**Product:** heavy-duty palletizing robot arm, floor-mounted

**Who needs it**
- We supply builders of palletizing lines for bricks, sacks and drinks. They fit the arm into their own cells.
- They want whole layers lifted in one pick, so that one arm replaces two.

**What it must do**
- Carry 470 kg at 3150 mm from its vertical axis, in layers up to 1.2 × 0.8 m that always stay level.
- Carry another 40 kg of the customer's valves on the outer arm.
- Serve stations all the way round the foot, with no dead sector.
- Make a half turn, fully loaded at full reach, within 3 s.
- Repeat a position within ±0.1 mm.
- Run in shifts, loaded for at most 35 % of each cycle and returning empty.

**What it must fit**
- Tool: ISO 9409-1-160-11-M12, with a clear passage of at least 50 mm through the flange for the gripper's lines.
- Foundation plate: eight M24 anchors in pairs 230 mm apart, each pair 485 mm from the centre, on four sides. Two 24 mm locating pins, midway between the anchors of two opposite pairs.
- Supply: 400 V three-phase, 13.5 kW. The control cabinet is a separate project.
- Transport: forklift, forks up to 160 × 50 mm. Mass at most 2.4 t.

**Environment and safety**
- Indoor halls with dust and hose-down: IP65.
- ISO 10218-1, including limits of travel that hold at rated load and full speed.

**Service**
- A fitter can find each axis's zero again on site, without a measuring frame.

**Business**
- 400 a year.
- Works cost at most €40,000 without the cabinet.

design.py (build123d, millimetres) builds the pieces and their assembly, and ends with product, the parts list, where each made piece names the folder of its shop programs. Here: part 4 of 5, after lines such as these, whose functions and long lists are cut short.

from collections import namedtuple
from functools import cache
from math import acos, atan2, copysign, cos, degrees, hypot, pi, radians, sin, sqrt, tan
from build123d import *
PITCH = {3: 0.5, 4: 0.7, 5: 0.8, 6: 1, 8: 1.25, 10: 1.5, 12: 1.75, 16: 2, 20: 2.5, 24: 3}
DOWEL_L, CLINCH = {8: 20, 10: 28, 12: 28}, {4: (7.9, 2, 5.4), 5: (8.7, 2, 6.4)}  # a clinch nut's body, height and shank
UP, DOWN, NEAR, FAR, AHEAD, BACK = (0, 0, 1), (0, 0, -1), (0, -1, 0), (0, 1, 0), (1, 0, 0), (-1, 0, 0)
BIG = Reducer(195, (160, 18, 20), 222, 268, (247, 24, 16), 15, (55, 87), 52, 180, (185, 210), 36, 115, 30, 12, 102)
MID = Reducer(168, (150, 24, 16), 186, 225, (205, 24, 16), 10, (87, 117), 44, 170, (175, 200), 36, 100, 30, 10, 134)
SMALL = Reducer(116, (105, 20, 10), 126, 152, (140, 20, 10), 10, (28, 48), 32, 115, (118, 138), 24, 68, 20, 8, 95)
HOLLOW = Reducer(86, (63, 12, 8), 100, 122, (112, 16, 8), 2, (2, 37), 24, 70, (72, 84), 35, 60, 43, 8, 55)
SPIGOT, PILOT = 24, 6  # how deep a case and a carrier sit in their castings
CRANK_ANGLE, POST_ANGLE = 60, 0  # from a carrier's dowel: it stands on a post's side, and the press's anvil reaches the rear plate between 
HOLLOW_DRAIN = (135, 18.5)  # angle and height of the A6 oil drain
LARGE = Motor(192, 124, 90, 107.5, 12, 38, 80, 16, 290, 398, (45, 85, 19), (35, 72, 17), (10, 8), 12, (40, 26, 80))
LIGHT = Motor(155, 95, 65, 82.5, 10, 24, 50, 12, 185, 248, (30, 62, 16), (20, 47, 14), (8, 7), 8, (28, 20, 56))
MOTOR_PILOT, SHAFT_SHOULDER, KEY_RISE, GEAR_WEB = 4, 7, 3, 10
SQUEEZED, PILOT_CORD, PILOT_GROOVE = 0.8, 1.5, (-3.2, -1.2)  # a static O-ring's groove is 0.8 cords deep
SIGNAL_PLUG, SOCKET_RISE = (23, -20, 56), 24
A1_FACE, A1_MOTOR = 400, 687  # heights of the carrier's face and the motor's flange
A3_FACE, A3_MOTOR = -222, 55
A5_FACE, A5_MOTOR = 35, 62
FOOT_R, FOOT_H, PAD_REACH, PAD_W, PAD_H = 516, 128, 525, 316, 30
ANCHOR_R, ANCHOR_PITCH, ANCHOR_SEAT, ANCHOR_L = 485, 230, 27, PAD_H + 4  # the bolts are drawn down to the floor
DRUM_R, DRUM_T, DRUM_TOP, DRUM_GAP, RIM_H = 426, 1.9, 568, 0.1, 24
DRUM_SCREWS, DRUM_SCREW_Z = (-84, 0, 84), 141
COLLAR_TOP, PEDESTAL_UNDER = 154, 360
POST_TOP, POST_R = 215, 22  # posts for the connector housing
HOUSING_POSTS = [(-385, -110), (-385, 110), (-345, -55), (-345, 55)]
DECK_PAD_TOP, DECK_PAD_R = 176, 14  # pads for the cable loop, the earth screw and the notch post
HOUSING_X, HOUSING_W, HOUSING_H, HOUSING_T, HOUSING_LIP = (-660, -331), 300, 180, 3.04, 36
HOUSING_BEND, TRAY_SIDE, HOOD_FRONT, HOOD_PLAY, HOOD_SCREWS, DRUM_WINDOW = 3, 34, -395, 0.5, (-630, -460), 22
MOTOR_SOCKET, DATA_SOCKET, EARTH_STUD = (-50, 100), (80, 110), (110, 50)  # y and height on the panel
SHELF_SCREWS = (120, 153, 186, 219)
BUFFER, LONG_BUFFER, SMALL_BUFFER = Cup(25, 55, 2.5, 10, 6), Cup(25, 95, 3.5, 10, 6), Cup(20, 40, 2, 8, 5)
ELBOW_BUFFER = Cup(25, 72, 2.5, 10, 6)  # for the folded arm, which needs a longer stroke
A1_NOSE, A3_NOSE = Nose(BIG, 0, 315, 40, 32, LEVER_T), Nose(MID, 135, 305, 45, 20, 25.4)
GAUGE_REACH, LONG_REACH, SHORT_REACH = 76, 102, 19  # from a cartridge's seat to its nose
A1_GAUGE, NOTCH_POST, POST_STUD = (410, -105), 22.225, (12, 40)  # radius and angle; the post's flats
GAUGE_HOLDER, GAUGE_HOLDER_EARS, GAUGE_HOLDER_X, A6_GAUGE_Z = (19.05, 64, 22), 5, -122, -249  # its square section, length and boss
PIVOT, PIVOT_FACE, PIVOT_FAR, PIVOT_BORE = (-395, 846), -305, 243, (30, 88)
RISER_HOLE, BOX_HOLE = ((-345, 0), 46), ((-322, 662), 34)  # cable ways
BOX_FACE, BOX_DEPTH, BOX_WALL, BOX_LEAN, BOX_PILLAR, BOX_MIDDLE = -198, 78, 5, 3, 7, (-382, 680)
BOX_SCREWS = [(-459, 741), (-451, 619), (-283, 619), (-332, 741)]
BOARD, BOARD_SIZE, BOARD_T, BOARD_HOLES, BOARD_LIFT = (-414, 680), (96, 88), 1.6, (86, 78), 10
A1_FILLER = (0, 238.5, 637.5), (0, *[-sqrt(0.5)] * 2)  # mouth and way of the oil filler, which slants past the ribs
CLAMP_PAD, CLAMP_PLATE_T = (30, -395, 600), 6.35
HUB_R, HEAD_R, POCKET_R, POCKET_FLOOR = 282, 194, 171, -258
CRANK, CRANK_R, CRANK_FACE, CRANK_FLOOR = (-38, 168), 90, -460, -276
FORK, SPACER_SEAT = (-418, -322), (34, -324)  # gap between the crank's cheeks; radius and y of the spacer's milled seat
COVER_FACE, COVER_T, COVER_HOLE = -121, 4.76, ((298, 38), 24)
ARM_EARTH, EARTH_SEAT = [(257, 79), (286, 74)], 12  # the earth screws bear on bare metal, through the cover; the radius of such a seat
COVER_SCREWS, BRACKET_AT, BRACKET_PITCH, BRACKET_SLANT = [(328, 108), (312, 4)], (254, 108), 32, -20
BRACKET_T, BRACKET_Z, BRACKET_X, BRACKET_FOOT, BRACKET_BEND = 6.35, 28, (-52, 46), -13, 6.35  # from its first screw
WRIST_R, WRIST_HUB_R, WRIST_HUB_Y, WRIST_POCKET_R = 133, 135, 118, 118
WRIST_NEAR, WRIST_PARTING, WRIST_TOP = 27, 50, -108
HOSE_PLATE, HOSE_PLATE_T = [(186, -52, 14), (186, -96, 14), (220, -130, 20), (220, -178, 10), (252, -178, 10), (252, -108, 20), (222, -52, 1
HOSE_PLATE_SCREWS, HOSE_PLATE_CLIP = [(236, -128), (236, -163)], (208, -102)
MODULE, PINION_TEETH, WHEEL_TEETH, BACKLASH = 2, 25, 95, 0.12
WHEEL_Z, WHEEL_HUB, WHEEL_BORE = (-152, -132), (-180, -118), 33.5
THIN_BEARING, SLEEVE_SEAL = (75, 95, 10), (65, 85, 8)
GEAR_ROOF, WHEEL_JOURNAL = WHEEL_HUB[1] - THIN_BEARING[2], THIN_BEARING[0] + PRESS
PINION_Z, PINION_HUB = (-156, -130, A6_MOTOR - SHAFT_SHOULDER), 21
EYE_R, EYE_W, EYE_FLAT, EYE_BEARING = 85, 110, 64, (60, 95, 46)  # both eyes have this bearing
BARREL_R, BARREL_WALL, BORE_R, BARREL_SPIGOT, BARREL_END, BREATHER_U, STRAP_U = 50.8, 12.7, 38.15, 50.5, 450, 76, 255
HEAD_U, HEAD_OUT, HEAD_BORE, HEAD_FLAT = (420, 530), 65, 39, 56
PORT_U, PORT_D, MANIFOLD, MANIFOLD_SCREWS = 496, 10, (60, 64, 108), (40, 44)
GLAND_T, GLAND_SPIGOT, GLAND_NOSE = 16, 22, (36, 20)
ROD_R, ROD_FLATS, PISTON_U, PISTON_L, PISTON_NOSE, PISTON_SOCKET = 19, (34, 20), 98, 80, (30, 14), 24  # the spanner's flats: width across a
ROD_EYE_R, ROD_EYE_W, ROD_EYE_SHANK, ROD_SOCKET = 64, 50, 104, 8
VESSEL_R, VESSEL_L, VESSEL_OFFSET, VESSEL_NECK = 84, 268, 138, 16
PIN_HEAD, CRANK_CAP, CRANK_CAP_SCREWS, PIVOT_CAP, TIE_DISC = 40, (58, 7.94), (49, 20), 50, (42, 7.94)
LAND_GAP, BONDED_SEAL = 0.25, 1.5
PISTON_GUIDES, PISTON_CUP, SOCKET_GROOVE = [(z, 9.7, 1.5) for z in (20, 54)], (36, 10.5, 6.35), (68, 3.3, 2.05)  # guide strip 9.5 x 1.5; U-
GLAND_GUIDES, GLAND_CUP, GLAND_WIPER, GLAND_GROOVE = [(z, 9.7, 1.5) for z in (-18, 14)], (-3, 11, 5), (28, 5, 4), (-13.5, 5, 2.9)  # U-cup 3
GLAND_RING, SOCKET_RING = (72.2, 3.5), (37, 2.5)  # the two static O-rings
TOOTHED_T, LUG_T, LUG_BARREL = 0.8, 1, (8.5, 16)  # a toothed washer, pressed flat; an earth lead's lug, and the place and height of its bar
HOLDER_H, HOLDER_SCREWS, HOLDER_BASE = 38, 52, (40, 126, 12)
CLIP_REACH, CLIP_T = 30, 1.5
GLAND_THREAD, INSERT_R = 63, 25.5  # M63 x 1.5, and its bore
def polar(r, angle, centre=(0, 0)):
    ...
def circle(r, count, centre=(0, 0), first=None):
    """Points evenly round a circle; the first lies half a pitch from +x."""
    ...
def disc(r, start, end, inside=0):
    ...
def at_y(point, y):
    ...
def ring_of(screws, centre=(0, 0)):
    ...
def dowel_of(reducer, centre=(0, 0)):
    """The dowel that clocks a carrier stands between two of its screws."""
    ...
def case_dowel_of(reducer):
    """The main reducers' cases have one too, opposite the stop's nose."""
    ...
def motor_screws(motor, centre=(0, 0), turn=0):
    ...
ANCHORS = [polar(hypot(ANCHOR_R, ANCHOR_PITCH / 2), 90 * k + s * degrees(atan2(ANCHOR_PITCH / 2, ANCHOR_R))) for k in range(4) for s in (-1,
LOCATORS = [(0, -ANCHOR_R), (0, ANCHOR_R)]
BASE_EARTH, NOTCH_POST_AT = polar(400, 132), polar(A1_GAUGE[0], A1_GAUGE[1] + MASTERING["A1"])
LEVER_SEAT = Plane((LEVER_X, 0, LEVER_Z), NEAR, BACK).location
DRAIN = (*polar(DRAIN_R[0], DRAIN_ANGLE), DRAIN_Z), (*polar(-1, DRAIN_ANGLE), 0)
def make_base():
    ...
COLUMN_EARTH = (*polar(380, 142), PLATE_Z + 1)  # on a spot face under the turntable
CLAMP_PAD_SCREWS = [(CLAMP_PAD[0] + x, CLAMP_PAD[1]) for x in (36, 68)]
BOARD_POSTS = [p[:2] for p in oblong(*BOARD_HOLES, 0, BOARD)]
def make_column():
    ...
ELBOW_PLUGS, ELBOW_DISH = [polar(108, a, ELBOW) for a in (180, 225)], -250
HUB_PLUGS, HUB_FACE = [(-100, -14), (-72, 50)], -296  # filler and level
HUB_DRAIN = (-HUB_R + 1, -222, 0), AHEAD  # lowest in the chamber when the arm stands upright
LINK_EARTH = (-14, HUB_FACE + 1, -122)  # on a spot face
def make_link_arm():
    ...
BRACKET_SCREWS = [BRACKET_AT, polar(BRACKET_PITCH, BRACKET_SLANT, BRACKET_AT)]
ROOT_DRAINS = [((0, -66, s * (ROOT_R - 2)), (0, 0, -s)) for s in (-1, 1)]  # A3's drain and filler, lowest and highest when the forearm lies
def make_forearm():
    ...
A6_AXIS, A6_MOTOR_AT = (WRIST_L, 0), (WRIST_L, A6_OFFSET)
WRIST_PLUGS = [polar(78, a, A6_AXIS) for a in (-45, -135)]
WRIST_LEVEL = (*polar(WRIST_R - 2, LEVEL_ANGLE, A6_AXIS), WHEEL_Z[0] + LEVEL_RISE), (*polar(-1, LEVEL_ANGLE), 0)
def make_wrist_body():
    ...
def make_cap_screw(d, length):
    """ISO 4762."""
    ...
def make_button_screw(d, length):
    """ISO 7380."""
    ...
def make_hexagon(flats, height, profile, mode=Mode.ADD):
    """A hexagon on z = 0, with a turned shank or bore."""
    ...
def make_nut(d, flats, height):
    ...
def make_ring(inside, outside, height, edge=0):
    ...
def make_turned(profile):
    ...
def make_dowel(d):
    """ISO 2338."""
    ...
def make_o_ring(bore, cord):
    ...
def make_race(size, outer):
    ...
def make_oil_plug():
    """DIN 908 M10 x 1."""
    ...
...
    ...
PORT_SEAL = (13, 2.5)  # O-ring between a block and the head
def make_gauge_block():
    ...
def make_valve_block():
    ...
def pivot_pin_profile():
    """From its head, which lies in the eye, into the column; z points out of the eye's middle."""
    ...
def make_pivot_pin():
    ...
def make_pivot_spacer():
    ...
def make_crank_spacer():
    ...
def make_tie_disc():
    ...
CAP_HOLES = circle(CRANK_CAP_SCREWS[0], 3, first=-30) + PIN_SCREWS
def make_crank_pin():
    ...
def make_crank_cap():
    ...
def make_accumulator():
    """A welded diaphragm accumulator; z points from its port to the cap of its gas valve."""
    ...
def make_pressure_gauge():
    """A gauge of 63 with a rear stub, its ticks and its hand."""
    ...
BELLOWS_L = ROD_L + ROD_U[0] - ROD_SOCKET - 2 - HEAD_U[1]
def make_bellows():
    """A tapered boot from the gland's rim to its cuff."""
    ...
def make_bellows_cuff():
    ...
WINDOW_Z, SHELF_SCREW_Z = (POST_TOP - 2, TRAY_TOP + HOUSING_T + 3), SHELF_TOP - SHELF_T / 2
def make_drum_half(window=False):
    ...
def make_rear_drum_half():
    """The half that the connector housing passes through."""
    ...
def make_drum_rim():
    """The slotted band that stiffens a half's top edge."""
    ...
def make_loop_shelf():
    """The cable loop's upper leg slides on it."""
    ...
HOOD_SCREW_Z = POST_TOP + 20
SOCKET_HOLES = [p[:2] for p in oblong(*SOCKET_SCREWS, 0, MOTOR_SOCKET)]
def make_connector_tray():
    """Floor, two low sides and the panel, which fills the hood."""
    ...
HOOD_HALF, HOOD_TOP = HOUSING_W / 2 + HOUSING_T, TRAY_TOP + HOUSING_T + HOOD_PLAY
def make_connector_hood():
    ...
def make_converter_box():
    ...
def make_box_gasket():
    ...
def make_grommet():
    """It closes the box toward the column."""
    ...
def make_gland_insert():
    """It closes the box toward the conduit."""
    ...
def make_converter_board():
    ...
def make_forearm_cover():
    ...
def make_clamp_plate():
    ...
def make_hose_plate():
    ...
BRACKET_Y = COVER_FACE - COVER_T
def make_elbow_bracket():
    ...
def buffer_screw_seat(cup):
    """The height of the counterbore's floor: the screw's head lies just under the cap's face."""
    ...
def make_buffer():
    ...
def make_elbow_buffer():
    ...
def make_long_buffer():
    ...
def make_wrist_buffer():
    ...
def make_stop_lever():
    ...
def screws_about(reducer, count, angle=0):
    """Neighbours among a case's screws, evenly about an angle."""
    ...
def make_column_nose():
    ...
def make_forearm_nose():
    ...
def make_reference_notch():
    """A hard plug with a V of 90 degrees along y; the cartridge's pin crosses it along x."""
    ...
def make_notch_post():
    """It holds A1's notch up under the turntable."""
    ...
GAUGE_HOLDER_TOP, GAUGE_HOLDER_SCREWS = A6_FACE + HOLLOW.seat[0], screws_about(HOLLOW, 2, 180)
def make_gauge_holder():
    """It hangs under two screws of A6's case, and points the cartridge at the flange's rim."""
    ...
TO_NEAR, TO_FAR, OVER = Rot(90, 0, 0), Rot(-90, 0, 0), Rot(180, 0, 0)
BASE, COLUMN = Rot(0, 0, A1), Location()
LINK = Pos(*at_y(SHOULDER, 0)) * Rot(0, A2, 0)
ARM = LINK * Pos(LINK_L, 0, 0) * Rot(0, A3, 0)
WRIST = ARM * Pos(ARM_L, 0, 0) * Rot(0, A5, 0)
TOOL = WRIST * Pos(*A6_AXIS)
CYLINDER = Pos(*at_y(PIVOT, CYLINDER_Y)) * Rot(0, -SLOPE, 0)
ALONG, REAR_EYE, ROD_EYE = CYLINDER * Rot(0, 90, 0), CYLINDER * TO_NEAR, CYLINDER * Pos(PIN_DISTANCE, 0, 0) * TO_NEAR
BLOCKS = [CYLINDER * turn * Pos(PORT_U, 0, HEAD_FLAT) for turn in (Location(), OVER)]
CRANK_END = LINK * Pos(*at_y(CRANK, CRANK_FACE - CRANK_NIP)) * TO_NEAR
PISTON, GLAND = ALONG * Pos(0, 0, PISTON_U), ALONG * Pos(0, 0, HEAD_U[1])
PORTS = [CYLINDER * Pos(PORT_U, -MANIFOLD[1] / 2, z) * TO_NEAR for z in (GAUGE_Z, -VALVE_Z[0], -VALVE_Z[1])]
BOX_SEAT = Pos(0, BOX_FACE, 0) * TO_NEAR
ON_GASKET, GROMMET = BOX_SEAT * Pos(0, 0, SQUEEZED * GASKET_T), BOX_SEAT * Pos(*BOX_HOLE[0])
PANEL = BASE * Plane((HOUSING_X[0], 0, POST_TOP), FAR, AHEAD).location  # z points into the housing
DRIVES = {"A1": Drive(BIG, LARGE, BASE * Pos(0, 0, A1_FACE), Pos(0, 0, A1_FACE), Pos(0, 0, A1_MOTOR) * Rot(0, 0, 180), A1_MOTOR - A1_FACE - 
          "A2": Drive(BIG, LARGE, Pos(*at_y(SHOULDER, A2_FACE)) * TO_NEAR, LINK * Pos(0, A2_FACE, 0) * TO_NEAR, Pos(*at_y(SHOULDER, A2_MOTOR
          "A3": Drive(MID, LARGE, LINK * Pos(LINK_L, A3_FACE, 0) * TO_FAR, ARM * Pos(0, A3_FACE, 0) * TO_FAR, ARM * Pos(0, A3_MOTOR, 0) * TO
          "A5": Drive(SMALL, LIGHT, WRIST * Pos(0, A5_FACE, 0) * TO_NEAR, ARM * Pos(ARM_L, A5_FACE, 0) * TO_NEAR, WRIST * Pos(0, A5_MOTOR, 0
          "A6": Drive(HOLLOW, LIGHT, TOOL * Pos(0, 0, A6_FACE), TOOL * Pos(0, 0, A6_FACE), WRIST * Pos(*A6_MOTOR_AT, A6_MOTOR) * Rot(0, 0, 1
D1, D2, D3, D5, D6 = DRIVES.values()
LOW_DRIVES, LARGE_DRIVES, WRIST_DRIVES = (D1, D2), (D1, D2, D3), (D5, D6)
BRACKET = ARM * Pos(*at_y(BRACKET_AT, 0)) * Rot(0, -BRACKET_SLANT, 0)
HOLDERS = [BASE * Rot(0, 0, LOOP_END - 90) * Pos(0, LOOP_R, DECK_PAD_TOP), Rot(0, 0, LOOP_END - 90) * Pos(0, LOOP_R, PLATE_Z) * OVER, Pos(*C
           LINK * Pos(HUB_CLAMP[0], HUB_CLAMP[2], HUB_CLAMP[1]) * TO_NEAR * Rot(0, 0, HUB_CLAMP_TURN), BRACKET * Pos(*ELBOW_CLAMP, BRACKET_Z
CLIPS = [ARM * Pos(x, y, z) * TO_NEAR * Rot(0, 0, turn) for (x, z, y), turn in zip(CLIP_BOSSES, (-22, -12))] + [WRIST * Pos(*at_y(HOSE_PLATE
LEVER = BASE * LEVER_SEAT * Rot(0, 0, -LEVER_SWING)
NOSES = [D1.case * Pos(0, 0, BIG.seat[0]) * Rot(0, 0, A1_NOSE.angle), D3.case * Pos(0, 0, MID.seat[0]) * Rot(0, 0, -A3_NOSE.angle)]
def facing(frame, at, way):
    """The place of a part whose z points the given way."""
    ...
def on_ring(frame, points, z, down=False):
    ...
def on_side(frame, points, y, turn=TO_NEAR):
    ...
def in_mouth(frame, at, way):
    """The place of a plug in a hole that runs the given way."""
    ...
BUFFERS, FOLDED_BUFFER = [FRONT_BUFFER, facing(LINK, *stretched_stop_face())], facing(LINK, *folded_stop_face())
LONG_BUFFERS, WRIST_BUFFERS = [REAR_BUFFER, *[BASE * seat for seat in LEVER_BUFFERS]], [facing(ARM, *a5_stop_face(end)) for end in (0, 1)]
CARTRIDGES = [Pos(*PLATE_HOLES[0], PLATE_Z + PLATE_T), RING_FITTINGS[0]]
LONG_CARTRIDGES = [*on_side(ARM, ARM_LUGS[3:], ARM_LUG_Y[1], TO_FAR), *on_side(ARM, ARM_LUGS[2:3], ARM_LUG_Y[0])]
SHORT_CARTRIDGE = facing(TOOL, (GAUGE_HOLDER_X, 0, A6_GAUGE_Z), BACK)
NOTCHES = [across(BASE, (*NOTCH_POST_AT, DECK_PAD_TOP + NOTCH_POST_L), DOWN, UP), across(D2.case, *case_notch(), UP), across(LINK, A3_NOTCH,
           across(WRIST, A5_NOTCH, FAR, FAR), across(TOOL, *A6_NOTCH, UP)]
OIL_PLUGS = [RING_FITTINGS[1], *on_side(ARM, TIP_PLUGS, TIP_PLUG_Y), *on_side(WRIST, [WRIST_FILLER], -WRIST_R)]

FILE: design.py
TAPER_PLUGS = [in_mouth(COLUMN, *A1_FILLER), *on_side(LINK, HUB_PLUGS, HUB_FACE), *on_side(LINK, ELBOW_PLUGS, ELBOW_DISH), *on_ring(WRIST, WRIST_PLUGS, WRIST_TOP), in_mouth(D6.case, *hollow_drain()),
               in_mouth(WRIST, *WRIST_LEVEL)]
DRAIN_PLUGS = [in_mouth(BASE, *DRAIN), in_mouth(LINK, *HUB_DRAIN), *[in_mouth(ARM, *drain) for drain in ROOT_DRAINS]]
EARTH_POINTS = [BASE * Pos(*BASE_EARTH, DECK_PAD_TOP) * Rot(0, 0, 180), Pos(*COLUMN_EARTH) * OVER, LINK * Pos(*LINK_EARTH) * TO_NEAR, *on_side(ARM, ARM_EARTH, COVER_FACE, TO_NEAR * Rot(0, 0, -90))]
DRUM_FIXINGS = [(a + half, DRUM_SCREW_Z) for half in (0, 180) for a in DRUM_SCREWS]


def on_drum(angle, z):
    return facing(BASE, (*polar(DRUM_R + DRUM_T, angle), z), (*polar(1, angle), 0))


def carrier_screws(drive, grip):
    return on_ring(drive.carrier, ring_of(drive.reducer.inner), -grip, True)


def case_screws(drive, angle=0, longer=0):
    """So many about the angle are longer ones, which also hold a stop's nose or the gauge holder."""
    r = drive.reducer
    return on_ring(drive.case, screws_about(r, r.outer[1] - longer, angle + 180), r.seat[0], True)


def case_dowel(drive):
    return drive.case * Pos(*case_dowel_of(drive.reducer), drive.reducer.seat[1] - DOWEL_L[drive.reducer.dowel] / 2)


def main_bearings(drive):
    return [drive.case * Pos(0, 0, z) for z in (drive.reducer.plate, inside_of(drive.reducer)[3])]


def discs(drive):
    return [drive.carrier * place for place in disc_places(drive.reducer)]


def cranks(drive):
    return on_ring(drive.carrier, circle(drive.reducer.cranks, 3, first=CRANK_ANGLE), 0)


def output_seal(drive):
    return drive.case * Pos(0, 0, drive.reducer.case + 1)


def spigot_ring(drive):
    return drive.case * Pos(0, 0, drive.reducer.seat[1] + SPIGOT / 2)


def make_spigot_ring(r):
    return make_o_ring(spigot_bore(r), cord_of(r))


def spigot_bore(r):
    return 2 * (r.body - SQUEEZED * cord_of(r))


def face_ring(drive):
    return drive.carrier * Pos(0, 0, (SQUEEZED - 0.5) * cord_of(drive.reducer))


def face_ring_bore(r):
    return 2 * r.ring - cord_of(r)


def make_face_ring(r):
    return make_o_ring(face_ring_bore(r), cord_of(r))


def dowel(drive):
    return drive.carrier * Pos(*dowel_of(drive.reducer), -DOWEL_L[drive.reducer.dowel] / 2)


def in_motor(drive, part):
    m = drive.motor
    shield = m.body + m.rear[2] + 3
    return drive.stator * Pos(0, 0, {"ring": sum(PILOT_GROOVE) / 2, "seal": 1 - MOTOR_PILOT, "front": 8, "rear": m.body, "brake": shield, "resolver": shield + brake_height(m)}[part])


def plug_on(drive, plug):
    return drive.stator * Pos(*socket_of(drive.motor, plug))


def centre_screw(drive):
    return drive.stator * Pos(0, 0, -drive.motor.shaft_l - 1 - GEAR_WEB) * OVER


def point(frame, x=0, y=0, z=0):
    return [round(v, 3) for v in (frame * Pos(x, y, z)).position]


def heading(frame, way=UP):
    return [round(b - a, 5) for a, b in zip(frame.position, (frame * Pos(*way)).position)]


if __name__ == "__main__":
    assembly = Compound(children=[
        BASE * make_base(),  # Base-1
        COLUMN * make_column(),  # Column-1
        LINK * make_link_arm(),  # Link arm-1
        ARM * make_forearm(),  # Forearm-1
        WRIST * make_wrist_body(),  # Wrist body-1

        *[d.case * make_reducer_case(BIG) for d in LOW_DRIVES],  # Main reducer case
        *[d.carrier * make_reducer_carrier(BIG) for d in LOW_DRIVES],  # Main reducer carrier
        *[place * make_main_bearing(BIG) for d in LOW_DRIVES for place in main_bearings(d)],  # Main reducer bearing
        *[place * make_cycloid_disc(BIG) for d in LOW_DRIVES for place in discs(d)],  # Main reducer disc
        *[place * make_crankshaft(BIG) for d in LOW_DRIVES for place in cranks(d)],  # Main reducer crank
        *[output_seal(d) * make_output_seal(BIG) for d in LOW_DRIVES],  # Main reducer seal
        *[spigot_ring(d) * make_spigot_ring(BIG) for d in LOW_DRIVES],  # Main O-ring
        *[face_ring(d) * make_face_ring(BIG) for d in LOW_DRIVES],  # Main face O-ring
        *[place(d) * make_dowel(BIG.dowel) for place in (dowel, case_dowel) for d in LOW_DRIVES],  # Main dowel
        D1.stator * make_input_gear(BIG, LARGE, D1.reach),  # Base input gear-1
        D2.stator * make_input_gear(BIG, LARGE, D2.reach),  # Shoulder input gear-1
        *[place * make_cap_screw(20, 70) for d in LOW_DRIVES for place in carrier_screws(d, A1_FACE - PEDESTAL_UNDER)],  # Main carrier screw
        *[place * make_cap_screw(16, 60) for place in case_screws(D1, A1_NOSE.angle, 4) + case_screws(D2)],  # Main case screw

        D3.case * make_reducer_case(MID),  # Elbow reducer case-1
        D3.carrier * make_reducer_carrier(MID),  # Elbow reducer carrier-1
        *[place * make_main_bearing(MID) for place in main_bearings(D3)],  # Elbow reducer bearing
        *[place * make_cycloid_disc(MID) for place in discs(D3)],  # Elbow reducer disc
        *[place * make_crankshaft(MID) for place in cranks(D3)],  # Elbow reducer crank
        output_seal(D3) * make_output_seal(MID),  # Elbow reducer seal-1
        spigot_ring(D3) * make_spigot_ring(MID),  # Elbow O-ring-1
        face_ring(D3) * make_face_ring(MID),  # Elbow face O-ring-1
        dowel(D3) * make_dowel(MID.dowel),  # Elbow dowel-1
        D3.stator * make_input_gear(MID, LARGE, D3.reach),  # Elbow input gear-1
        *[place * make_cap_screw(16, 60) for place in carrier_screws(D3, A3_FACE - POCKET_FLOOR) + case_screws(D3, -A3_NOSE.angle, 4)],  # Elbow screw

        D5.case * make_reducer_case(SMALL),  # Wrist reducer case-1
        D5.carrier * make_reducer_carrier(SMALL),  # Wrist reducer carrier-1
        *[place * make_main_bearing(SMALL) for place in main_bearings(D5)],  # Wrist reducer bearing
        *[place * make_cycloid_disc(SMALL) for place in discs(D5)],  # Wrist reducer disc
        *[place * make_crankshaft(SMALL) for place in cranks(D5)],  # Wrist reducer crank
        output_seal(D5) * make_output_seal(SMALL),  # Wrist reducer seal-1
        spigot_ring(D5) * make_spigot_ring(SMALL),  # Wrist O-ring-1
        face_ring(D5) * make_face_ring(SMALL),  # Wrist face O-ring-1
        *[dowel(d) * make_dowel(SMALL.dowel) for d in WRIST_DRIVES],  # Wrist dowel
        D5.stator * make_input_gear(SMALL, LIGHT, D5.reach),  # Wrist input gear-1
        *[place * make_cap_screw(10, 45) for place in carrier_screws(D5, A5_MOTOR - A5_FACE)],  # Wrist carrier screw
        *[place * make_cap_screw(10, 40) for place in case_screws(D5)],  # Wrist case screw

        D6.case * make_reducer_case(HOLLOW),  # Hollow reducer case-1
        D6.carrier * make_reducer_carrier(HOLLOW),  # Hollow reducer carrier-1
        *[place * make_main_bearing(HOLLOW) for place in main_bearings(D6)],  # Hollow reducer bearing
        *[place * make_cycloid_disc(HOLLOW) for place in discs(D6)],  # Hollow reducer disc
        *[place * make_crankshaft(HOLLOW) for place in cranks(D6)],  # Hollow reducer crank
        output_seal(D6) * make_output_seal(HOLLOW),  # Hollow reducer seal-1
        spigot_ring(D6) * make_spigot_ring(HOLLOW),  # Hollow O-ring-1
        face_ring(D6) * make_face_ring(HOLLOW),  # Hollow face O-ring-1
        D6.case * make_hollow_sun(),  # Hollow sun gear-1
        *[place * make_cap_screw(8, 50) for place in case_screws(D6, 180, 2)],  # Hollow case screw
        TOOL * Rot(0, 0, 90 + 180 / WHEEL_TEETH) * make_centre_gear(),  # Centre gear-1
        WRIST * Pos(*A6_MOTOR_AT) * Rot(0, 0, -90) * make_pinion(),  # Pinion-1
        WRIST * Pos(*A6_MOTOR_AT, PINION_Z[0] - 3) * make_ring(4.5, 14, 3),  # Pinion washer-1
        TOOL * Pos(0, 0, WHEEL_HUB[0] + THIN_BEARING[2] / 2) * make_race(THIN_BEARING, False),  # Hollow reducer inner ring-1
        TOOL * Pos(0, 0, WHEEL_HUB[0] + THIN_BEARING[2] / 2) * make_race(THIN_BEARING, True),  # Hollow reducer outer ring-1
        TOOL * Pos(0, 0, GEAR_ROOF + THIN_BEARING[2] / 2) * make_race(THIN_BEARING, False),  # Gear bearing inner ring-1
        TOOL * Pos(0, 0, GEAR_ROOF + THIN_BEARING[2] / 2) * make_race(THIN_BEARING, True),  # Gear bearing outer ring-1
        TOOL * Pos(0, 0, WRIST_TOP - 1) * OVER * make_lip_seal(SLEEVE_SEAL[0] / 2, SLEEVE_SEAL[1] / 2, SLEEVE_SEAL[2]),  # Sleeve seal-1
        TOOL * make_sleeve(),  # Sleeve-1
        TOOL * make_tool_flange(),  # Tool flange-1
        *[place * make_cap_screw(8, 20) for place in carrier_screws(D6, 9)],  # Flange screw

        *[d.stator * make_motor_housing(LARGE) for d in LARGE_DRIVES],  # Large motor housing
        *[d.stator * make_motor_cover(LARGE) for d in LARGE_DRIVES],  # Large motor cover
        *[d.stator * make_stator(LARGE) for d in LARGE_DRIVES],  # Large motor stator
        *[d.stator * make_rotor(LARGE) for d in LARGE_DRIVES],  # Large motor rotor
        *[in_motor(d, "seal") * make_shaft_seal(LARGE) for d in LARGE_DRIVES],  # Large motor seal
        *[in_motor(d, "ring") * make_o_ring(pilot_ring_bore(LARGE), PILOT_CORD) for d in LARGE_DRIVES],  # Large motor O-ring
        *[in_motor(d, "front") * make_ball_bearing(LARGE.front) for d in LARGE_DRIVES],  # Large motor front bearing
        *[in_motor(d, "rear") * make_ball_bearing(LARGE.rear) for d in LARGE_DRIVES],  # Large motor rear bearing
        *[in_motor(d, "brake") * make_brake(LARGE) for d in LARGE_DRIVES],  # Large motor brake
        *[in_motor(d, "resolver") * make_resolver(LARGE) for d in LARGE_DRIVES],  # Large motor resolver
        *[place * make_cap_screw(12, 35) for d in LARGE_DRIVES for place in [*on_ring(d.stator, motor_screws(LARGE), LARGE.flange), centre_screw(d)]],  # Large motor screw
        *[d.stator * make_motor_housing(LIGHT) for d in WRIST_DRIVES],  # Small motor housing
        *[d.stator * make_motor_cover(LIGHT) for d in WRIST_DRIVES],  # Small motor cover
        *[d.stator * make_stator(LIGHT) for d in WRIST_DRIVES],  # Small motor stator
        *[place * make_rotor(LIGHT) for place in (D5.stator, D6.stator * Rot(0, 0, 90))],  # Small motor rotor
        *[in_motor(d, "seal") * make_shaft_seal(LIGHT) for d in WRIST_DRIVES],  # Small motor seal
        *[in_motor(d, "ring") * make_o_ring(pilot_ring_bore(LIGHT), PILOT_CORD) for d in WRIST_DRIVES],  # Small motor O-ring
        *[in_motor(d, "front") * make_ball_bearing(LIGHT.front) for d in WRIST_DRIVES],  # Small motor front bearing
        *[in_motor(d, "rear") * make_ball_bearing(LIGHT.rear) for d in WRIST_DRIVES],  # Small motor rear bearing
        *[in_motor(d, "brake") * make_brake(LIGHT) for d in WRIST_DRIVES],  # Small motor brake
        *[in_motor(d, "resolver") * make_resolver(LIGHT) for d in WRIST_DRIVES],  # Small motor resolver
        *[place * make_cap_screw(10, 25) for d in WRIST_DRIVES for place in on_ring(d.stator, motor_screws(LIGHT), LIGHT.flange)],  # Small motor screw
        centre_screw(D5) * make_cap_screw(8, 30),  # Input gear screw-1
        WRIST * Pos(*A6_MOTOR_AT, PINION_Z[0] - 3) * OVER * make_cap_screw(8, 20),  # Pinion screw-1

        *[plug_on(d, LARGE.power) * make_plug(LARGE.power) for d in LARGE_DRIVES],  # Large power plug
        *[plug_on(d, LIGHT.power) * make_plug(LIGHT.power) for d in WRIST_DRIVES],  # Small power plug
        *[plug_on(d, SIGNAL_PLUG) * make_plug(SIGNAL_PLUG) for d in DRIVES.values()],  # Resolver plug

        REAR_EYE * make_rear_eye(),  # Rear eye-1
        ALONG * make_barrel(),  # Barrel-1
        ALONG * make_cylinder_head(),  # Cylinder head-1
        GLAND * make_gland(),  # Gland-1
        PISTON * make_piston(),  # Piston-1
        ALONG * Pos(0, 0, ROD_U[0]) * make_piston_rod(),  # Piston rod-1
        ROD_EYE * make_rod_eye(),  # Rod eye-1
        PISTON * Pos(0, 0, 21) * OVER * make_cap_screw(20, 65),  # Piston screw-1
        ALONG * Pos(0, 0, ROD_U[1] + 30) * make_turned(disc(10, -60, 0)),  # Rod stud-1
        PISTON * make_u_cup(BORE_R, PISTON_CUP, -1, 1),  # Piston seal-1
        *[PISTON * Pos(0, 0, z) * make_guide_ring(BORE_R, *groove, -1) for z, *groove in PISTON_GUIDES],  # Piston guide ring
        PISTON * Pos(0, 0, SOCKET_GROOVE[0] + SOCKET_GROOVE[1] / 2) * make_o_ring(*SOCKET_RING),  # Socket O-ring-1
        GLAND * Pos(0, 0, GLAND_GROOVE[0] + GLAND_GROOVE[1] / 2) * make_o_ring(*GLAND_RING),  # Gland O-ring-1
        GLAND * make_u_cup(ROD_R, GLAND_CUP, 1, -1),  # Rod seal-1
        *[GLAND * Pos(0, 0, z) * make_guide_ring(ROD_R, *groove, 1) for z, *groove in GLAND_GUIDES],  # Rod guide ring
        GLAND * make_wiper(),  # Wiper-1
        *[place * make_cap_screw(10, 35) for place in on_ring(GLAND, gland_screws(), GLAND_T)],  # Gland screw
        ALONG * Pos(0, 0, HEAD_U[1]) * make_bellows(),  # Bellows-1
        ALONG * Pos(0, 0, HEAD_U[1] + BELLOWS_L - CUFF_L) * make_bellows_cuff(),  # Bellows cuff-1
        ALONG * Pos(0, 0, HEAD_U[1] + GLAND_T / 2) * make_band_clamp(HEAD_OUT + 2, [-110]),  # Large bellows clamp-1
        ALONG * Pos(0, 0, HEAD_U[1] + BELLOWS_L - 7) * make_band_clamp(ROD_R + 2, [180]),  # Small bellows clamp-1
        ALONG * Pos(0, 0, STRAP_U) * make_band_clamp(BARREL_R, [-142, -38]),  # Barrel strap-1
        BLOCKS[0] * make_gauge_block(),  # Gauge block-1
        BLOCKS[1] * make_valve_block(),  # Valve block-1
        *[block * Pos(0, 0, 0.3 * PORT_SEAL[1]) * make_o_ring(*PORT_SEAL) for block in BLOCKS],  # Port O-ring
        *[place * make_cap_screw(8, 120) for block in BLOCKS for place in on_ring(block, manifold_screws(), MANIFOLD[2])],  # Block screw
        *[facing(block, (-MANIFOLD[0] / 2, 0, VESSEL_OFFSET - HEAD_FLAT), BACK) * make_accumulator() for block in BLOCKS],  # Accumulator
        *[port * make_ring(5.2, 8, BONDED_SEAL) for port in PORTS],  # Bonded seal
        PORTS[0] * Pos(0, 0, BONDED_SEAL) * make_pressure_gauge(),  # Pressure gauge-1
        PORTS[1] * Pos(0, 0, BONDED_SEAL) * make_fitting(17, 9, 36),  # Bleed valve-1
        PORTS[2] * Pos(0, 0, BONDED_SEAL) * make_fitting(19, 13, 58),  # Filling valve-1
        CYLINDER * Pos(BREATHER_U, 0, BARREL_R) * make_fitting(14, 8, 44),  # Breather-1
        *[eye * make_race(EYE_BEARING, False) for eye in (REAR_EYE, ROD_EYE)],  # Eye bearing inner ring
        *[eye * make_race(EYE_BEARING, True) for eye in (REAR_EYE, ROD_EYE)],  # Eye bearing outer ring
        REAR_EYE * Pos(0, 0, EYE_BEARING[2] / 2) * make_circlip(),  # Circlip-1
        REAR_EYE * make_pivot_pin(),  # Pivot pin-1
        Pos(*at_y(PIVOT, PIVOT_FACE)) * TO_NEAR * make_pivot_spacer(),  # Pivot spacer-1
        *[place * make_fitting(11, 4, 18) for place in (REAR_EYE * Pos(0, 0, EYE_W / 2 - 4), facing(ROD_EYE, (ROD_EYE_R, 0, 0), AHEAD))],  # Grease nipple
        Pos(*at_y(PIVOT, PIVOT_FAR + 28)) * TO_FAR * make_turned(disc(8, -TIE_ROD_L, 0)),  # Tie rod-1
        Pos(*at_y(PIVOT, PIVOT_FAR)) * TO_FAR * make_tie_disc(),  # Tie disc-1
        Pos(*at_y(PIVOT, PIVOT_FAR + TIE_DISC[1])) * TO_FAR * make_nut(16, 24, 14.8),  # Tie nut-1
        CRANK_END * make_crank_pin(),  # Crank pin-1
        LINK * Pos(*at_y(CRANK, SPACER_SEAT[1])) * TO_NEAR * make_crank_spacer(),  # Crank spacer-1
        CRANK_END * make_crank_cap(),  # Crank cap-1
        *[place * make_cap_screw(8, 20) for place in on_ring(CRANK_END, CAP_HOLES, CRANK_CAP[1])],  # Cap screw

        BASE * make_drum_half(),  # Drum half-1
        BASE * Rot(0, 0, 180) * make_rear_drum_half(),  # Rear drum half-1
        *[BASE * Rot(0, 0, half) * make_drum_rim() for half in (0, 180)],  # Drum rim
        *[on_drum(*fixing) * make_button_screw(6, 10) for fixing in DRUM_FIXINGS],  # Drum screw
        BASE * make_loop_shelf(),  # Loop shelf-1
        *[on_drum(a, SHELF_SCREW_Z) * make_button_screw(6, 20) for a in SHELF_SCREWS],  # Shelf screw
        BASE * make_connector_tray(),  # Connector tray-1
        BASE * make_connector_hood(),  # Connector hood-1
        *[place * make_cap_screw(8, 16) for place in on_ring(BASE, HOUSING_POSTS, POST_TOP + HOUSING_T)],  # Tray screw
        *[facing(BASE, (x, s * (HOUSING_W / 2 - HOUSING_T), HOOD_SCREW_Z), (0, -s, 0)) * make_clinch_nut(5) for s in (-1, 1) for x in HOOD_SCREWS],  # Hood nut
        *[facing(BASE, (x, s * HOOD_HALF, HOOD_SCREW_Z), (0, s, 0)) * make_button_screw(5, 10) for s in (-1, 1) for x in HOOD_SCREWS],  # Hood screw
        PANEL * Pos(*MOTOR_SOCKET) * OVER * make_motor_socket(),  # Motor socket-1
        *[place * make_clinch_nut(4) for place in on_ring(PANEL, SOCKET_HOLES, HOUSING_T)],  # Socket nut
        *[place * make_cap_screw(4, 10) for place in on_ring(PANEL, SOCKET_HOLES, -4, True)],  # Socket screw
        PANEL * Pos(*DATA_SOCKET) * OVER * make_data_socket(),  # Data socket-1
        PANEL * Pos(*DATA_SOCKET, HOUSING_T) * make_nut(20, 26, 5),  # Data socket nut-1
        PANEL * Pos(*EARTH_STUD, HOUSING_T + TOOTHED_T) * make_hexagon(13, 5.3, disc(4, -25, 1)),  # Earth bolt-1
        *[PANEL * Pos(*EARTH_STUD, z) * make_toothed_washer(8) for z in (HOUSING_T, -TOOTHED_T)],  # Large toothed washer
        *[PANEL * Pos(*EARTH_STUD, z - TOOTHED_T) * OVER * make_nut(8, 13, 6.8) for z in (0, -8.4)],  # Earth nut
        PANEL * Pos(*EARTH_STUD, -6.8 - TOOTHED_T) * OVER * make_ring(4.2, 8, 1.6),  # Earth washer-1
        *[place * make_toothed_washer(6) for place in EARTH_POINTS],  # Toothed washer
        *[place * Pos(0, 0, TOOTHED_T) * make_earth_lug() for place in EARTH_POINTS],  # Earth lug
        *[place * Pos(0, 0, TOOTHED_T + LUG_T) * make_cap_screw(6, 12) for place in EARTH_POINTS],  # Earth screw

        ON_GASKET * make_converter_box(),  # Converter box-1
        BOX_SEAT * make_box_gasket(),  # Box gasket-1
        GROMMET * make_grommet(),  # Cable grommet-1
        BOX_SEAT * Pos(*BOARD, BOARD_LIFT) * make_converter_board(),  # Converter board-1
        *[place * make_board_spacer() for place in on_ring(BOX_SEAT, BOARD_POSTS, 0)],  # Board spacer
        *[place * make_cap_screw(3, 6) for place in on_ring(BOX_SEAT, BOARD_POSTS, BOARD_LIFT + BOARD_T)],  # Board screw
        *[place * make_cap_screw(5, 90) for place in on_ring(ON_GASKET, BOX_SCREWS, BOX_DEPTH)],  # Box screw
        ON_GASKET * Pos(*BOX_HOLE[0], BOX_DEPTH) * make_conduit_gland(),  # Conduit gland-1
        ON_GASKET * Pos(*BOX_HOLE[0], BOX_DEPTH) * make_gland_insert(),  # Gland insert-1
        ON_GASKET * Pos(*BOX_HOLE[0], BOX_DEPTH - BOX_WALL) * OVER * make_ring(GLAND_THREAD / 2, 37, 8, 1),  # Gland nut-1
        Pos(0, 0, CLAMP_PAD[2]) * make_clamp_plate(),  # Clamp plate-1
        *[place * make_cap_screw(8, 16) for place in on_ring(COLUMN, CLAMP_PAD_SCREWS, CLAMP_PAD[2] + CLAMP_PLATE_T)],  # Clamp plate screw
        ARM * Pos(0, COVER_FACE, 0) * TO_NEAR * make_forearm_cover(),  # Forearm cover-1
        *[place * make_button_screw(6, 16) for place in on_side(ARM, COVER_SCREWS, BRACKET_Y)],  # Cover screw
        BRACKET * make_elbow_bracket(),  # Elbow bracket-1
        *[place * make_cap_screw(6, 20) for place in on_side(ARM, BRACKET_SCREWS, BRACKET_Y - BRACKET_T)],  # Bracket screw
        WRIST * Pos(0, -WRIST_R, 0) * TO_NEAR * make_hose_plate(),  # Hose plate-1
        *[place * make_cap_screw(6, 16) for place in on_side(WRIST, HOSE_PLATE_SCREWS, -WRIST_R - HOSE_PLATE_T)],  # Hose plate screw
        *[place * make_conduit_holder() for place in HOLDERS],  # Conduit holder
        *[holder * Pos(0, s * HOLDER_SCREWS, HOLDER_BASE[2]) * make_cap_screw(6, 20) for holder in HOLDERS for s in (-1, 1)],  # Holder screw
        *[place * make_hose_clip() for place in CLIPS],  # Hose clip
        *[place * Pos(0, 0, 2 * CLIP_T) * make_cap_screw(6, 10) for place in CLIPS],  # Clip screw

        FOLDED_BUFFER * make_elbow_buffer(),  # Elbow buffer-1
        FOLDED_BUFFER * Pos(0, 0, buffer_screw_seat(ELBOW_BUFFER)) * make_cap_screw(ELBOW_BUFFER.thread, 80),  # Elbow buffer screw-1
        *[place * make_buffer() for place in BUFFERS],  # Buffer
        *[place * make_long_buffer() for place in LONG_BUFFERS],  # Long buffer
        *[place * make_wrist_buffer() for place in WRIST_BUFFERS],  # Wrist buffer
        *[place * Pos(0, 0, buffer_screw_seat(BUFFER)) * make_cap_screw(BUFFER.thread, 60) for place in BUFFERS],  # Buffer screw
        *[place * Pos(0, 0, buffer_screw_seat(LONG_BUFFER)) * make_cap_screw(LONG_BUFFER.thread, 100) for place in LONG_BUFFERS],  # Long buffer screw
        *[place * Pos(0, 0, buffer_screw_seat(SMALL_BUFFER)) * make_cap_screw(SMALL_BUFFER.thread, 45) for place in WRIST_BUFFERS],  # Wrist buffer screw
        LEVER * make_stop_lever(),  # Stop lever-1
        BASE * LEVER_SEAT * make_lever_pin(),  # Lever pin-1
        NOSES[0] * make_column_nose(),  # Column stop nose-1
        NOSES[1] * make_forearm_nose(),  # Forearm stop nose-1
        *[place * make_cap_screw(16, 100) for place in on_ring(NOSES[0], screws_about(BIG, 4), -A1_NOSE.thick, True)],  # Column stop screw
        *[place * make_cap_screw(16, 85) for place in on_ring(NOSES[1], screws_about(MID, 4), -A3_NOSE.thick, True)],  # Stop screw
        *[place * make_fitting(14, 8, 24, GAUGE_REACH) for place in CARTRIDGES],  # Gauge cartridge
        *[place * make_fitting(14, 8, 24, LONG_REACH) for place in LONG_CARTRIDGES],  # Long gauge cartridge
        SHORT_CARTRIDGE * make_fitting(14, 8, 24, SHORT_REACH),  # Short gauge cartridge-1
        *[place * make_reference_notch() for place in NOTCHES],  # Reference notch
        BASE * Pos(*NOTCH_POST_AT, DECK_PAD_TOP) * make_notch_post(),  # Notch post-1
        BASE * Pos(*NOTCH_POST_AT, DECK_PAD_TOP + POST_STUD[1] / 2) * make_turned(disc(POST_STUD[0] / 2, -POST_STUD[1], 0)),  # Post stud-1
        TOOL * make_gauge_holder(),  # Gauge holder-1
        *[place * make_cap_screw(8, 55) for place in on_ring(TOOL, GAUGE_HOLDER_SCREWS, GAUGE_HOLDER_TOP - GAUGE_HOLDER_EARS, True)],  # Gauge holder screw
        *[place * make_oil_plug() for place in OIL_PLUGS],  # Oil plug
        *[place * make_taper_plug(10, 8) for place in TAPER_PLUGS],  # Taper plug
        *[place * make_taper_plug(16, 10) for place in DRAIN_PLUGS],  # Drain plug
        *[place * make_ring(12.5, 22, 4) for place in on_ring(BASE, ANCHORS, PAD_H)],  # Anchor washer
        *[place * make_hexagon(36, 15, disc(12, -ANCHOR_L, 1)) for place in on_ring(BASE, ANCHORS, PAD_H + 4)],  # Anchor bolt
        *[place * make_locating_pin() for place in on_ring(BASE, LOCATORS, 0)],  # Locating pin
    ])

    def each(name, count, first=1):
        return [f"{name}-{k}" for k in range(first, first + count)]

    def made(name, material, finish):
        return {name: {"folder": name.lower().replace(" ", "_"), "material": material, "finish": finish}}

    def bought(name, what, finish=None, material=None, grams=None, **more):
        given = {"finish": finish, "material": material, "grams": grams}
        return {name: {"bought": what, **{key: value for key, value in given.items() if value}, **more}}

    def thread(male, d, start, end, at=(0, 0), pitch=None):
        return {"male": male, "d": d, "pitch": pitch or PITCH[d], "from": [*at, start], "to": [*at, end]}

    ORANGE, BLACK, GREY, WHITE, DARK = "#f26a10 paint", "#1b1b1d paint", "#34363a paint", "#f0ece0 paint", "blackened steel"
    STUB, BOOT, INLET = [thread(True, 10, 0, -8, pitch=1)], "vented rod bellows 130 to 38, stroke 250", "conduit gland M63 x 1.5 with sealing insert, IP66"
    CARTRIDGE = "mastering gauge cartridge M10 x 1 with sprung pin, reach"
    REDUCERS = {"Main": "cycloidal reducer 12 kNm", "Elbow": "cycloidal reducer 9 kNm", "Wrist": "cycloidal reducer 2 kNm", "Hollow": "hollow cycloidal reducer 1 kNm"}
    # The motors are rated for intermittent duty, as a palletizer loads them: it lifts for under 40 % of its cycle, and returns empty.
    MOTORS = {"Large": "servomotor 400 V 15 kW S3-40 %, 48 Nm at 3000 rpm, 131 Nm peak at 75 A, with brake 24 V 150 Nm, resolver and thermistor",
              "Small": "servomotor 400 V 7 kW S3-40 %, 15 Nm at 4500 rpm, 38 Nm peak at 32 A, with brake 24 V 32 Nm, resolver and thermistor"}

    def reducer_pieces(size, r, finish, kilos):
        parts = zip(("case", "carrier", "bearing", "disc", "crank"), (finish, DARK, "steel", "steel", "steel"), kilos)
        out = {f"{size} reducer {part}": {"bought": REDUCERS[size], "material": "steel", "finish": look, "grams": 1000 * kg} for part, look, kg in parts}
        out[f"{size} reducer carrier"]["threads"] = [thread(False, r.inner[2], 0, tapped_depth(r.inner[2]), p) for p in ring_of(r.inner)]
        rings = bought(f"{size} O-ring", f"ORING {spigot_bore(r):g}x{cord_of(r):g}") | bought(f"{size} face O-ring", f"ORING {face_ring_bore(r):g}x{cord_of(r):g}")
        return out | bought(f"{size} reducer seal", REDUCERS[size], "black rubber", "rubber FKM") | rings

    def motor_pieces(size, m, grams):
        parts = zip(("housing", "cover", "stator", "rotor", "front bearing", "rear bearing", "brake", "resolver"), (BLACK, BLACK, "copper", "steel", "steel", "steel", DARK, "copper"), grams)
        out = {f"{size} motor {part}": {"bought": MOTORS[size], "material": "aluminium" if look == BLACK else "steel", "finish": look, "grams": g} for part, look, g in parts}
        out[f"{size} motor rotor"]["threads"] = [thread(False, m.centre, -m.shaft_l, 2.8 * m.centre - m.shaft_l)]
        out[f"{size} motor cover"]["threads"] = [thread(True, plug[0], z, z - 12, (x, y), 1) for plug in (m.power, SIGNAL_PLUG) for x, y, z in [socket_of(m, plug)]]
        return out | bought(f"{size} motor seal", MOTORS[size], "black rubber", "rubber FKM") | bought(f"{size} motor O-ring", f"ORING {pilot_ring_bore(m):g}x{PILOT_CORD}")

    SCREWS = {"Main carrier screw": "M20x70", "Main case screw": "M16x60", "Wrist carrier screw": "M10x45", "Wrist case screw": "M10x40", "Flange screw": "M8x20", "Large motor screw": "M12x35",
              "Small motor screw": "M10x25", "Input gear screw": "M8x30", "Pinion screw": "M8x20", "Piston screw": "M20x65 10.9", "Gland screw": "M10x35 10.9", "Block screw": "M8x120", "Cap screw": "M8x20",
              "Tray screw": "M8x16", "Socket screw": "M4x10", "Board screw": "M3x6", "Box screw": "M5x90", "Clamp plate screw": "M8x16", "Bracket screw": "M6x20", "Hose plate screw": "M6x16",
              "Holder screw": "M6x20", "Clip screw": "M6x10", "Earth screw": "M6x12", "Stop screw": "M16x85 10.9", "Column stop screw": "M16x100 12.9", "Gauge holder screw": "M8x55",
              "Buffer screw": "M6x60", "Elbow buffer screw": "M6x80", "Long buffer screw": "M6x100", "Wrist buffer screw": "M5x45"}
    STANDARD = {"Main dowel": "ISO2338 12x28", "Elbow dowel": "ISO2338 10x28", "Wrist dowel": "ISO2338 8x20", "Tie rod": f"ROD M16x{TIE_ROD_L}", "Tie nut": "ISO4032 M16",
                **{f"{name} O-ring": f"ORING {bore}x{cord}" for name, (bore, cord) in (("Gland", GLAND_RING), ("Port", PORT_SEAL), ("Socket", SOCKET_RING))},
                "Post stud": f"ROD M{POST_STUD[0]}x{POST_STUD[1]}", "Shelf screw": "ISO7380 M6x20", "Hood screw": "ISO7380 M5x10", "Cover screw": "ISO7380 M6x16", "Hood nut": "CLINCH M5", "Socket nut": "CLINCH M4",
                "Earth bolt": "ISO4017 M8x25", "Earth nut": "ISO4032 M8", "Earth washer": "ISO7089 M8", "Anchor washer": "ISO7089 M24"}
    pieces = {
        **made("Base", "ductile iron", ORANGE), **made("Column", "ductile iron", ORANGE), **made("Link arm", "ductile iron", ORANGE),
        **made("Forearm", "aluminium A356", ORANGE), **made("Wrist body", "aluminium A356", ORANGE),
        **made("Centre gear", "case-hardening steel 16MnCr5", "steel"), **made("Pinion", "case-hardening steel 16MnCr5", "steel"),
        **made("Tool flange", "alloy steel 42CrMo4", DARK), **made("Sleeve", "steel C45", "steel"),
        **made("Rear eye", "structural steel S355", GREY), **made("Barrel", "structural steel S355", GREY), **made("Cylinder head", "structural steel S355", GREY),
        **made("Gland", "steel C45", DARK), **made("Piston", "steel C45", "steel"), **made("Piston rod", "alloy steel 42CrMo4", "chrome"), **made("Rod eye", "steel C45", DARK),
        **made("Gauge block", "steel C45", DARK), **made("Valve block", "steel C45", DARK), **made("Pivot pin", "alloy steel 42CrMo4", DARK), **made("Pivot spacer", "steel C45", DARK),
        **made("Tie disc", "steel C45", DARK), **made("Crank pin", "alloy steel 42CrMo4", "steel"), **made("Crank spacer", "steel C45", DARK), **made("Crank cap", "steel C45", DARK),
        **made("Drum half", "steel DC01", BLACK), **made("Rear drum half", "steel DC01", BLACK), **made("Drum rim", "steel DC01", BLACK),
        **made("Connector tray", "steel DC01", BLACK), **made("Connector hood", "steel DC01", BLACK), **made("Converter box", "aluminium A356", BLACK), **made("Converter board", "FR4", "green plastic"),
        **made("Box gasket", "rubber", "black rubber"), **made("Clamp plate", "mild steel S235", BLACK), **made("Forearm cover", "aluminium 5052-H32", ORANGE), **made("Elbow bracket", "mild steel S235", BLACK), **made("Hose plate", "mild steel S235", BLACK),
        **made("Stop lever", "structural steel S355", DARK), **made("Lever pin", "alloy steel 42CrMo4", DARK),
        **made("Buffer", "mild steel S235", WHITE), **made("Elbow buffer", "mild steel S235", WHITE), **made("Long buffer", "mild steel S235", WHITE), **made("Wrist buffer", "mild steel S235", BLACK),
        **made("Column stop nose", "alloy steel 42CrMo4", DARK), **made("Forearm stop nose", "structural steel S355", ORANGE),
        **made("Reference notch", "tool steel O1", "steel"), **made("Notch post", "mild steel S235", DARK), **made("Gauge holder", "mild steel S235", DARK), **made("Loop shelf", "acetal (POM)", "black plastic"),

        **reducer_pieces("Main", BIG, DARK, (47, 94, 5.5, 25, 6)), **reducer_pieces("Elbow", MID, ORANGE, (29, 60, 4.5, 17, 4.4)),
        **reducer_pieces("Wrist", SMALL, DARK, (8, 20, 1.4, 5, 1.6)), **reducer_pieces("Hollow", HOLLOW, ORANGE, (6.5, 6.5, 0.3, 1.3, 0.2)),
        **bought("Base input gear", REDUCERS["Main"], "steel", "steel", 1300), **bought("Shoulder input gear", REDUCERS["Main"], "steel", "steel", 2900),
        **bought("Elbow input gear", REDUCERS["Elbow"], "steel", "steel", 1300), **bought("Wrist input gear", REDUCERS["Wrist"], "steel", "steel", 800),
        **bought("Hollow sun gear", REDUCERS["Hollow"], "steel", "steel", 140),
        **motor_pieces("Large", LARGE, (5500, 2600, 20000, 14000, 420, 290, 5000, 300)), **motor_pieces("Small", LIGHT, (2400, 1200, 6500, 4500, 200, 110, 1500, 200)),
        **bought("Large power plug", "keyed power plug M40, 4 + 2 poles, 630 V 75 A", DARK, "zinc", 420, threads=[thread(False, LARGE.power[0], 0, -13, pitch=1)]),
        **bought("Small power plug", "keyed power plug M28, 4 + 2 poles, 630 V 45 A", DARK, "zinc", 150, threads=[thread(False, LIGHT.power[0], 0, -13, pitch=1)]),
        **bought("Resolver plug", "keyed signal plug M23, 12 poles", DARK, "zinc", 90, threads=[thread(False, SIGNAL_PLUG[0], 0, -13, pitch=1)]),
        **bought("Gear bearing inner ring", "sealed ball bearing 61815-2RS, 75 x 95 x 10", "steel", "steel", 100), **bought("Gear bearing outer ring", "sealed ball bearing 61815-2RS, 75 x 95 x 10", "steel", "steel", 50),
        **bought("Hollow reducer inner ring", REDUCERS["Hollow"], "steel", "steel", 100), **bought("Hollow reducer outer ring", REDUCERS["Hollow"], "steel", "steel", 50),
        **bought("Eye bearing inner ring", "sealed roller bearing NNF 5012, 60 x 95 x 46", "steel", "steel", 750), **bought("Eye bearing outer ring", "sealed roller bearing NNF 5012, 60 x 95 x 46", "steel", "steel", 450),
        **bought("Piston seal", "polyurethane U-cup piston seal 3 x 2 1/2 x 3/8 in, 400 bar", "#2a6ab0 plastic", "TPU", 12), **bought("Rod seal", "polyurethane U-cup rod seal 38 x 48 x 10, 400 bar", "#2a6ab0 plastic", "TPU", 6),
        **bought("Piston guide ring", "guide strip 9.5 x 1.5, bronze-filled PTFE, cut for a bore of 76.3", "#7a5a30 plastic", "PTFE", 10, flexible=True), **bought("Rod guide ring", "guide strip 9.5 x 1.5, bronze-filled PTFE, cut for a rod of 38", "#7a5a30 plastic", "PTFE", 5, flexible=True),
        **bought("Wiper", "polyurethane rod wiper 38 x 46 x 5", "#2a6ab0 plastic", "TPU", 3), **bought("Bonded seal", "bonded seal M10, steel and NBR, 400 bar", "zinc steel", "steel", 1),
        **bought("Sleeve seal", "shaft seal 65 x 85 x 8", "black rubber", "rubber FKM", 25), **bought("Pinion washer", "washer DIN 440 M8", "steel", "steel", 13),
        **bought("Rod stud", "stud DIN 976 M20 x 60, grade 10.9", DARK, "alloy steel 42CrMo4", 125, threads=[thread(True, 20, 0, -60)]),
        **bought("Circlip", "circlip DIN 472, 95 x 3", DARK, "spring steel", 40, flexible=True),
        **bought("Accumulator", "diaphragm accumulator 4 l, 350 bar, with captive port seal", BLACK, "steel", 13000, threads=[thread(True, 22, 0, -13, pitch=1.5)]),
        **bought("Pressure gauge", "pressure gauge 63, 0 to 400 bar", "white paint", "stainless steel", 210, threads=STUB),
        **bought("Bleed valve", "bleed valve M10 x 1, 400 bar", "zinc steel", "steel", 60, threads=STUB), **bought("Filling valve", "filling valve M10 x 1 with rupture disc 350 bar", "zinc steel", "steel", 140, threads=STUB),
        **bought("Breather", "breather M10 x 1", "#e8d020 plastic", "brass", 40, threads=STUB), **bought("Grease nipple", "grease nipple DIN 71412 M10 x 1", "zinc steel", "steel", 10, threads=STUB),
        **bought("Bellows", BOOT, "black rubber", "rubber NBR", 170), **bought("Bellows cuff", BOOT, "black rubber", "rubber NBR", 20),
        **bought("Large bellows clamp", "worm-drive clamp 120 to 140", "stainless steel", "stainless steel", 45),
        **bought("Small bellows clamp", "worm-drive clamp 32 to 50", "stainless steel", "stainless steel", 25), **bought("Barrel strap", "worm-drive clamp 90 to 110", DARK, "stainless steel", 55),
        **bought("Motor socket", "keyed heavy-duty socket 24B, 630 V 80 A, feed-through with cable glands, IP65", GREY, "aluminium", 750),
        **bought("Data socket", "keyed panel socket M23, 17 poles, with sealed back shell, IP67", "nickel", "brass", 110, threads=[thread(True, 20, 0, -18, pitch=1.5)]),
        **bought("Data socket nut", "lock nut M20 x 1.5", "nickel", "brass", 10, threads=[thread(False, 20, 0, 5, pitch=1.5)]),
        **bought("Board spacer", "hexagon spacer M3 x 10, male and female", "brass", "brass", 2, threads=[thread(True, 3, 0, -6), thread(False, 3, BOARD_LIFT, 3)]),
        **bought("Conduit gland", INLET, "black plastic", "PA6", 70, threads=[thread(True, GLAND_THREAD, 0, -16, pitch=1.5)]), **bought("Gland insert", INLET, "black rubber", "rubber EPDM", 35),
        **bought("Cable grommet", "split cable grommet 68, seven cables", "black rubber", "rubber EPDM", 80),
        **bought("Toothed washer", "toothed washer DIN 6798 A M6", "zinc steel", "spring steel", 0.4), **bought("Large toothed washer", "toothed washer DIN 6798 A M8", "zinc steel", "spring steel", 0.8),
        **bought("Earth lug", "angled ring terminal M6, 10 mm2", "tin", "copper", 4),
        **bought("Gland nut", "lock nut M63 x 1.5", "black plastic", "PA6", 12, threads=[thread(False, GLAND_THREAD, 0, 8, pitch=1.5)]),
        **bought("Conduit holder", "hinged conduit holder 58", "black plastic", "PA6", 140), **bought("Hose clip", "P-clip DIN 3016, 32", "zinc steel", "steel", 30),
        **bought("Gauge cartridge", f"{CARTRIDGE} {GAUGE_REACH}", ORANGE, "steel", 50, threads=STUB), **bought("Long gauge cartridge", f"{CARTRIDGE} {LONG_REACH}", ORANGE, "steel", 60, threads=STUB),
        **bought("Short gauge cartridge", f"{CARTRIDGE} {SHORT_REACH}", DARK, "steel", 30, threads=STUB), **bought("Oil plug", "screw plug DIN 908 M10 x 1 with captive seal", DARK, "steel", 7, threads=STUB),
        **bought("Taper plug", "taper plug DIN 906 M10 x 1, precoated with sealant", DARK, "steel", 4, threads=STUB),
        **bought("Drain plug", "magnetic taper plug DIN 906 M16 x 1.5, precoated with sealant", DARK, "steel", 12, threads=[thread(True, 16, 0, -10, pitch=1.5)]),
        **bought("Elbow screw", "ISO4762 M16x60", ORANGE), **bought("Hollow case screw", "ISO4762 M8x50", ORANGE), **bought("Drum screw", "ISO7380 M6x10", "zinc steel"),
        **bought("Anchor bolt", "anchor bolt M24, above the floor", DARK, "steel", 330, threads=[thread(True, 24, 0, -ANCHOR_L)]),
        **bought("Locating pin", "headed locating pin 24, above the floor", "steel", "steel", 170),
        **{name: {"bought": f"ISO4762 {size}"} for name, size in SCREWS.items()}, **{name: {"bought": what} for name, what in STANDARD.items()},
    }

    pieces["Hollow reducer case"]["threads"] = [{"male": False, "d": 10, "pitch": 1, "from": list(hollow_drain()[0]), "to": [*polar(HOLLOW.flange - 12, HOLLOW_DRAIN[0]), HOLLOW_DRAIN[1]]}]
    pieces["Pivot pin"]["threads"] = [thread(False, 16, pivot_pin_profile()[0][1], pivot_pin_profile()[0][1] + 36)]

    def case_of(size, k=1):
        return [f"{size} reducer case-{k}", f"{size} reducer seal-{k}", *each(f"{size} reducer bearing", 2, 2 * k - 1)]

    def carrier_of(size, k=1):
        return [f"{size} reducer carrier-{k}", *each(f"{size} reducer disc", 2, 2 * k - 1), *each(f"{size} reducer crank", 3, 3 * k - 2)]

    def stator_of(size, k):
        return [f"{size} motor {part}-{k}" for part in ("housing", "cover", "stator", "seal", "front bearing", "rear bearing", "brake", "resolver")]

    def motor_fixings(size, k):
        return each(f"{size} motor screw", 4, 5 * k - 4 if size == "Large" else 4 * k - 3)

    def motor_of(size, k):
        return [*stator_of(size, k), *motor_fixings(size, k), f"{size} motor O-ring-{k}"]

    def plugs_of(k):
        return [f"Large power plug-{k}" if k <= 3 else f"Small power plug-{k - 3}", f"Resolver plug-{k}"]

    def earth_of(k):
        return [f"Toothed washer-{k}", f"Earth lug-{k}", f"Earth screw-{k}"]

    def holder_of(k):
        return [f"Conduit holder-{k}", *each("Holder screw", 2, 2 * k - 1)]

    def buffer_of(name, *numbers):
        return [copy for k in numbers for copy in (f"{name}-{k}", f"{name} screw-{k}")]

    bodies = {
        "base": ["Base-1", *carrier_of("Main")],
        "stop lever": ["Stop lever-1"],
        "column": ["Column-1", *case_of("Main"), "Main O-ring-1", *each("Main case screw", 20), "Column stop nose-1", *each("Column stop screw", 4), *carrier_of("Main", 2), *each("Main dowel", 2, 2), "Main face O-ring-2",
                   *each("Main carrier screw", 18, 19), *[c for k in (1, 2) for c in motor_of("Large", k) + plugs_of(k)], *holder_of(2), *holder_of(3), *earth_of(2), "Clamp plate-1", *each("Clamp plate screw", 2),
                   "Converter box-1", "Box gasket-1", "Cable grommet-1", "Converter board-1", *each("Board spacer", 4), *each("Board screw", 4), *each("Box screw", 4), "Conduit gland-1", "Gland insert-1", "Gland nut-1",
                   "Pivot pin-1", "Pivot spacer-1", "Eye bearing inner ring-1", "Grease nipple-1", "Tie rod-1", "Tie disc-1", "Tie nut-1", *buffer_of("Buffer", 1), *buffer_of("Long buffer", 1), *each("Gauge cartridge", 2), "Oil plug-1", "Taper plug-1"],
        "link": ["Link arm-1", *case_of("Main", 2), "Main dowel-4", "Main O-ring-2", *each("Main case screw", 24, 21), *carrier_of("Elbow"), "Elbow dowel-1", "Elbow face O-ring-1", *each("Elbow screw", 24), *holder_of(4), *earth_of(3),
                 "Crank pin-1", "Crank spacer-1", "Crank cap-1", *each("Cap screw", 6), "Eye bearing inner ring-2", *buffer_of("Buffer", 2), *buffer_of("Elbow buffer", 1), *each("Reference notch", 2, 2), *each("Taper plug", 4, 2), "Drain plug-2"],
        "forearm": ["Forearm-1", *case_of("Elbow"), "Elbow O-ring-1", *each("Elbow screw", 20, 25), "Forearm stop nose-1", *each("Stop screw", 4), *motor_of("Large", 3), *plugs_of(3),
                    *case_of("Wrist"), "Wrist O-ring-1", *each("Wrist case screw", 20), "Forearm cover-1", *each("Cover screw", 2), "Elbow bracket-1", *each("Bracket screw", 2), *holder_of(5), *earth_of(4), *earth_of(5),
                    *each("Hose clip", 2), *each("Clip screw", 2), *buffer_of("Wrist buffer", 1, 2), *each("Long gauge cartridge", 2), *each("Oil plug", 2, 2), *each("Drain plug", 2, 3)],
        "wrist": ["Wrist body-1", *carrier_of("Wrist"), "Wrist dowel-1", "Wrist face O-ring-1", *each("Wrist carrier screw", 20), *[c for k in (1, 2) for c in motor_of("Small", k) + plugs_of(k + 3)],
                  *case_of("Hollow"), "Hollow O-ring-1", *each("Hollow case screw", 14), "Gear bearing outer ring-1", "Sleeve seal-1", "Hose plate-1", *each("Hose plate screw", 2), "Hose clip-3", "Clip screw-3",
                  "Gauge holder-1", *each("Gauge holder screw", 2), "Short gauge cartridge-1", "Reference notch-4", "Oil plug-4", *each("Taper plug", 4, 6)],
        "flange": ["Tool flange-1", *carrier_of("Hollow"), "Wrist dowel-2", "Hollow face O-ring-1", *each("Flange screw", 12), "Sleeve-1", "Hollow reducer outer ring-1", "Reference notch-5"],
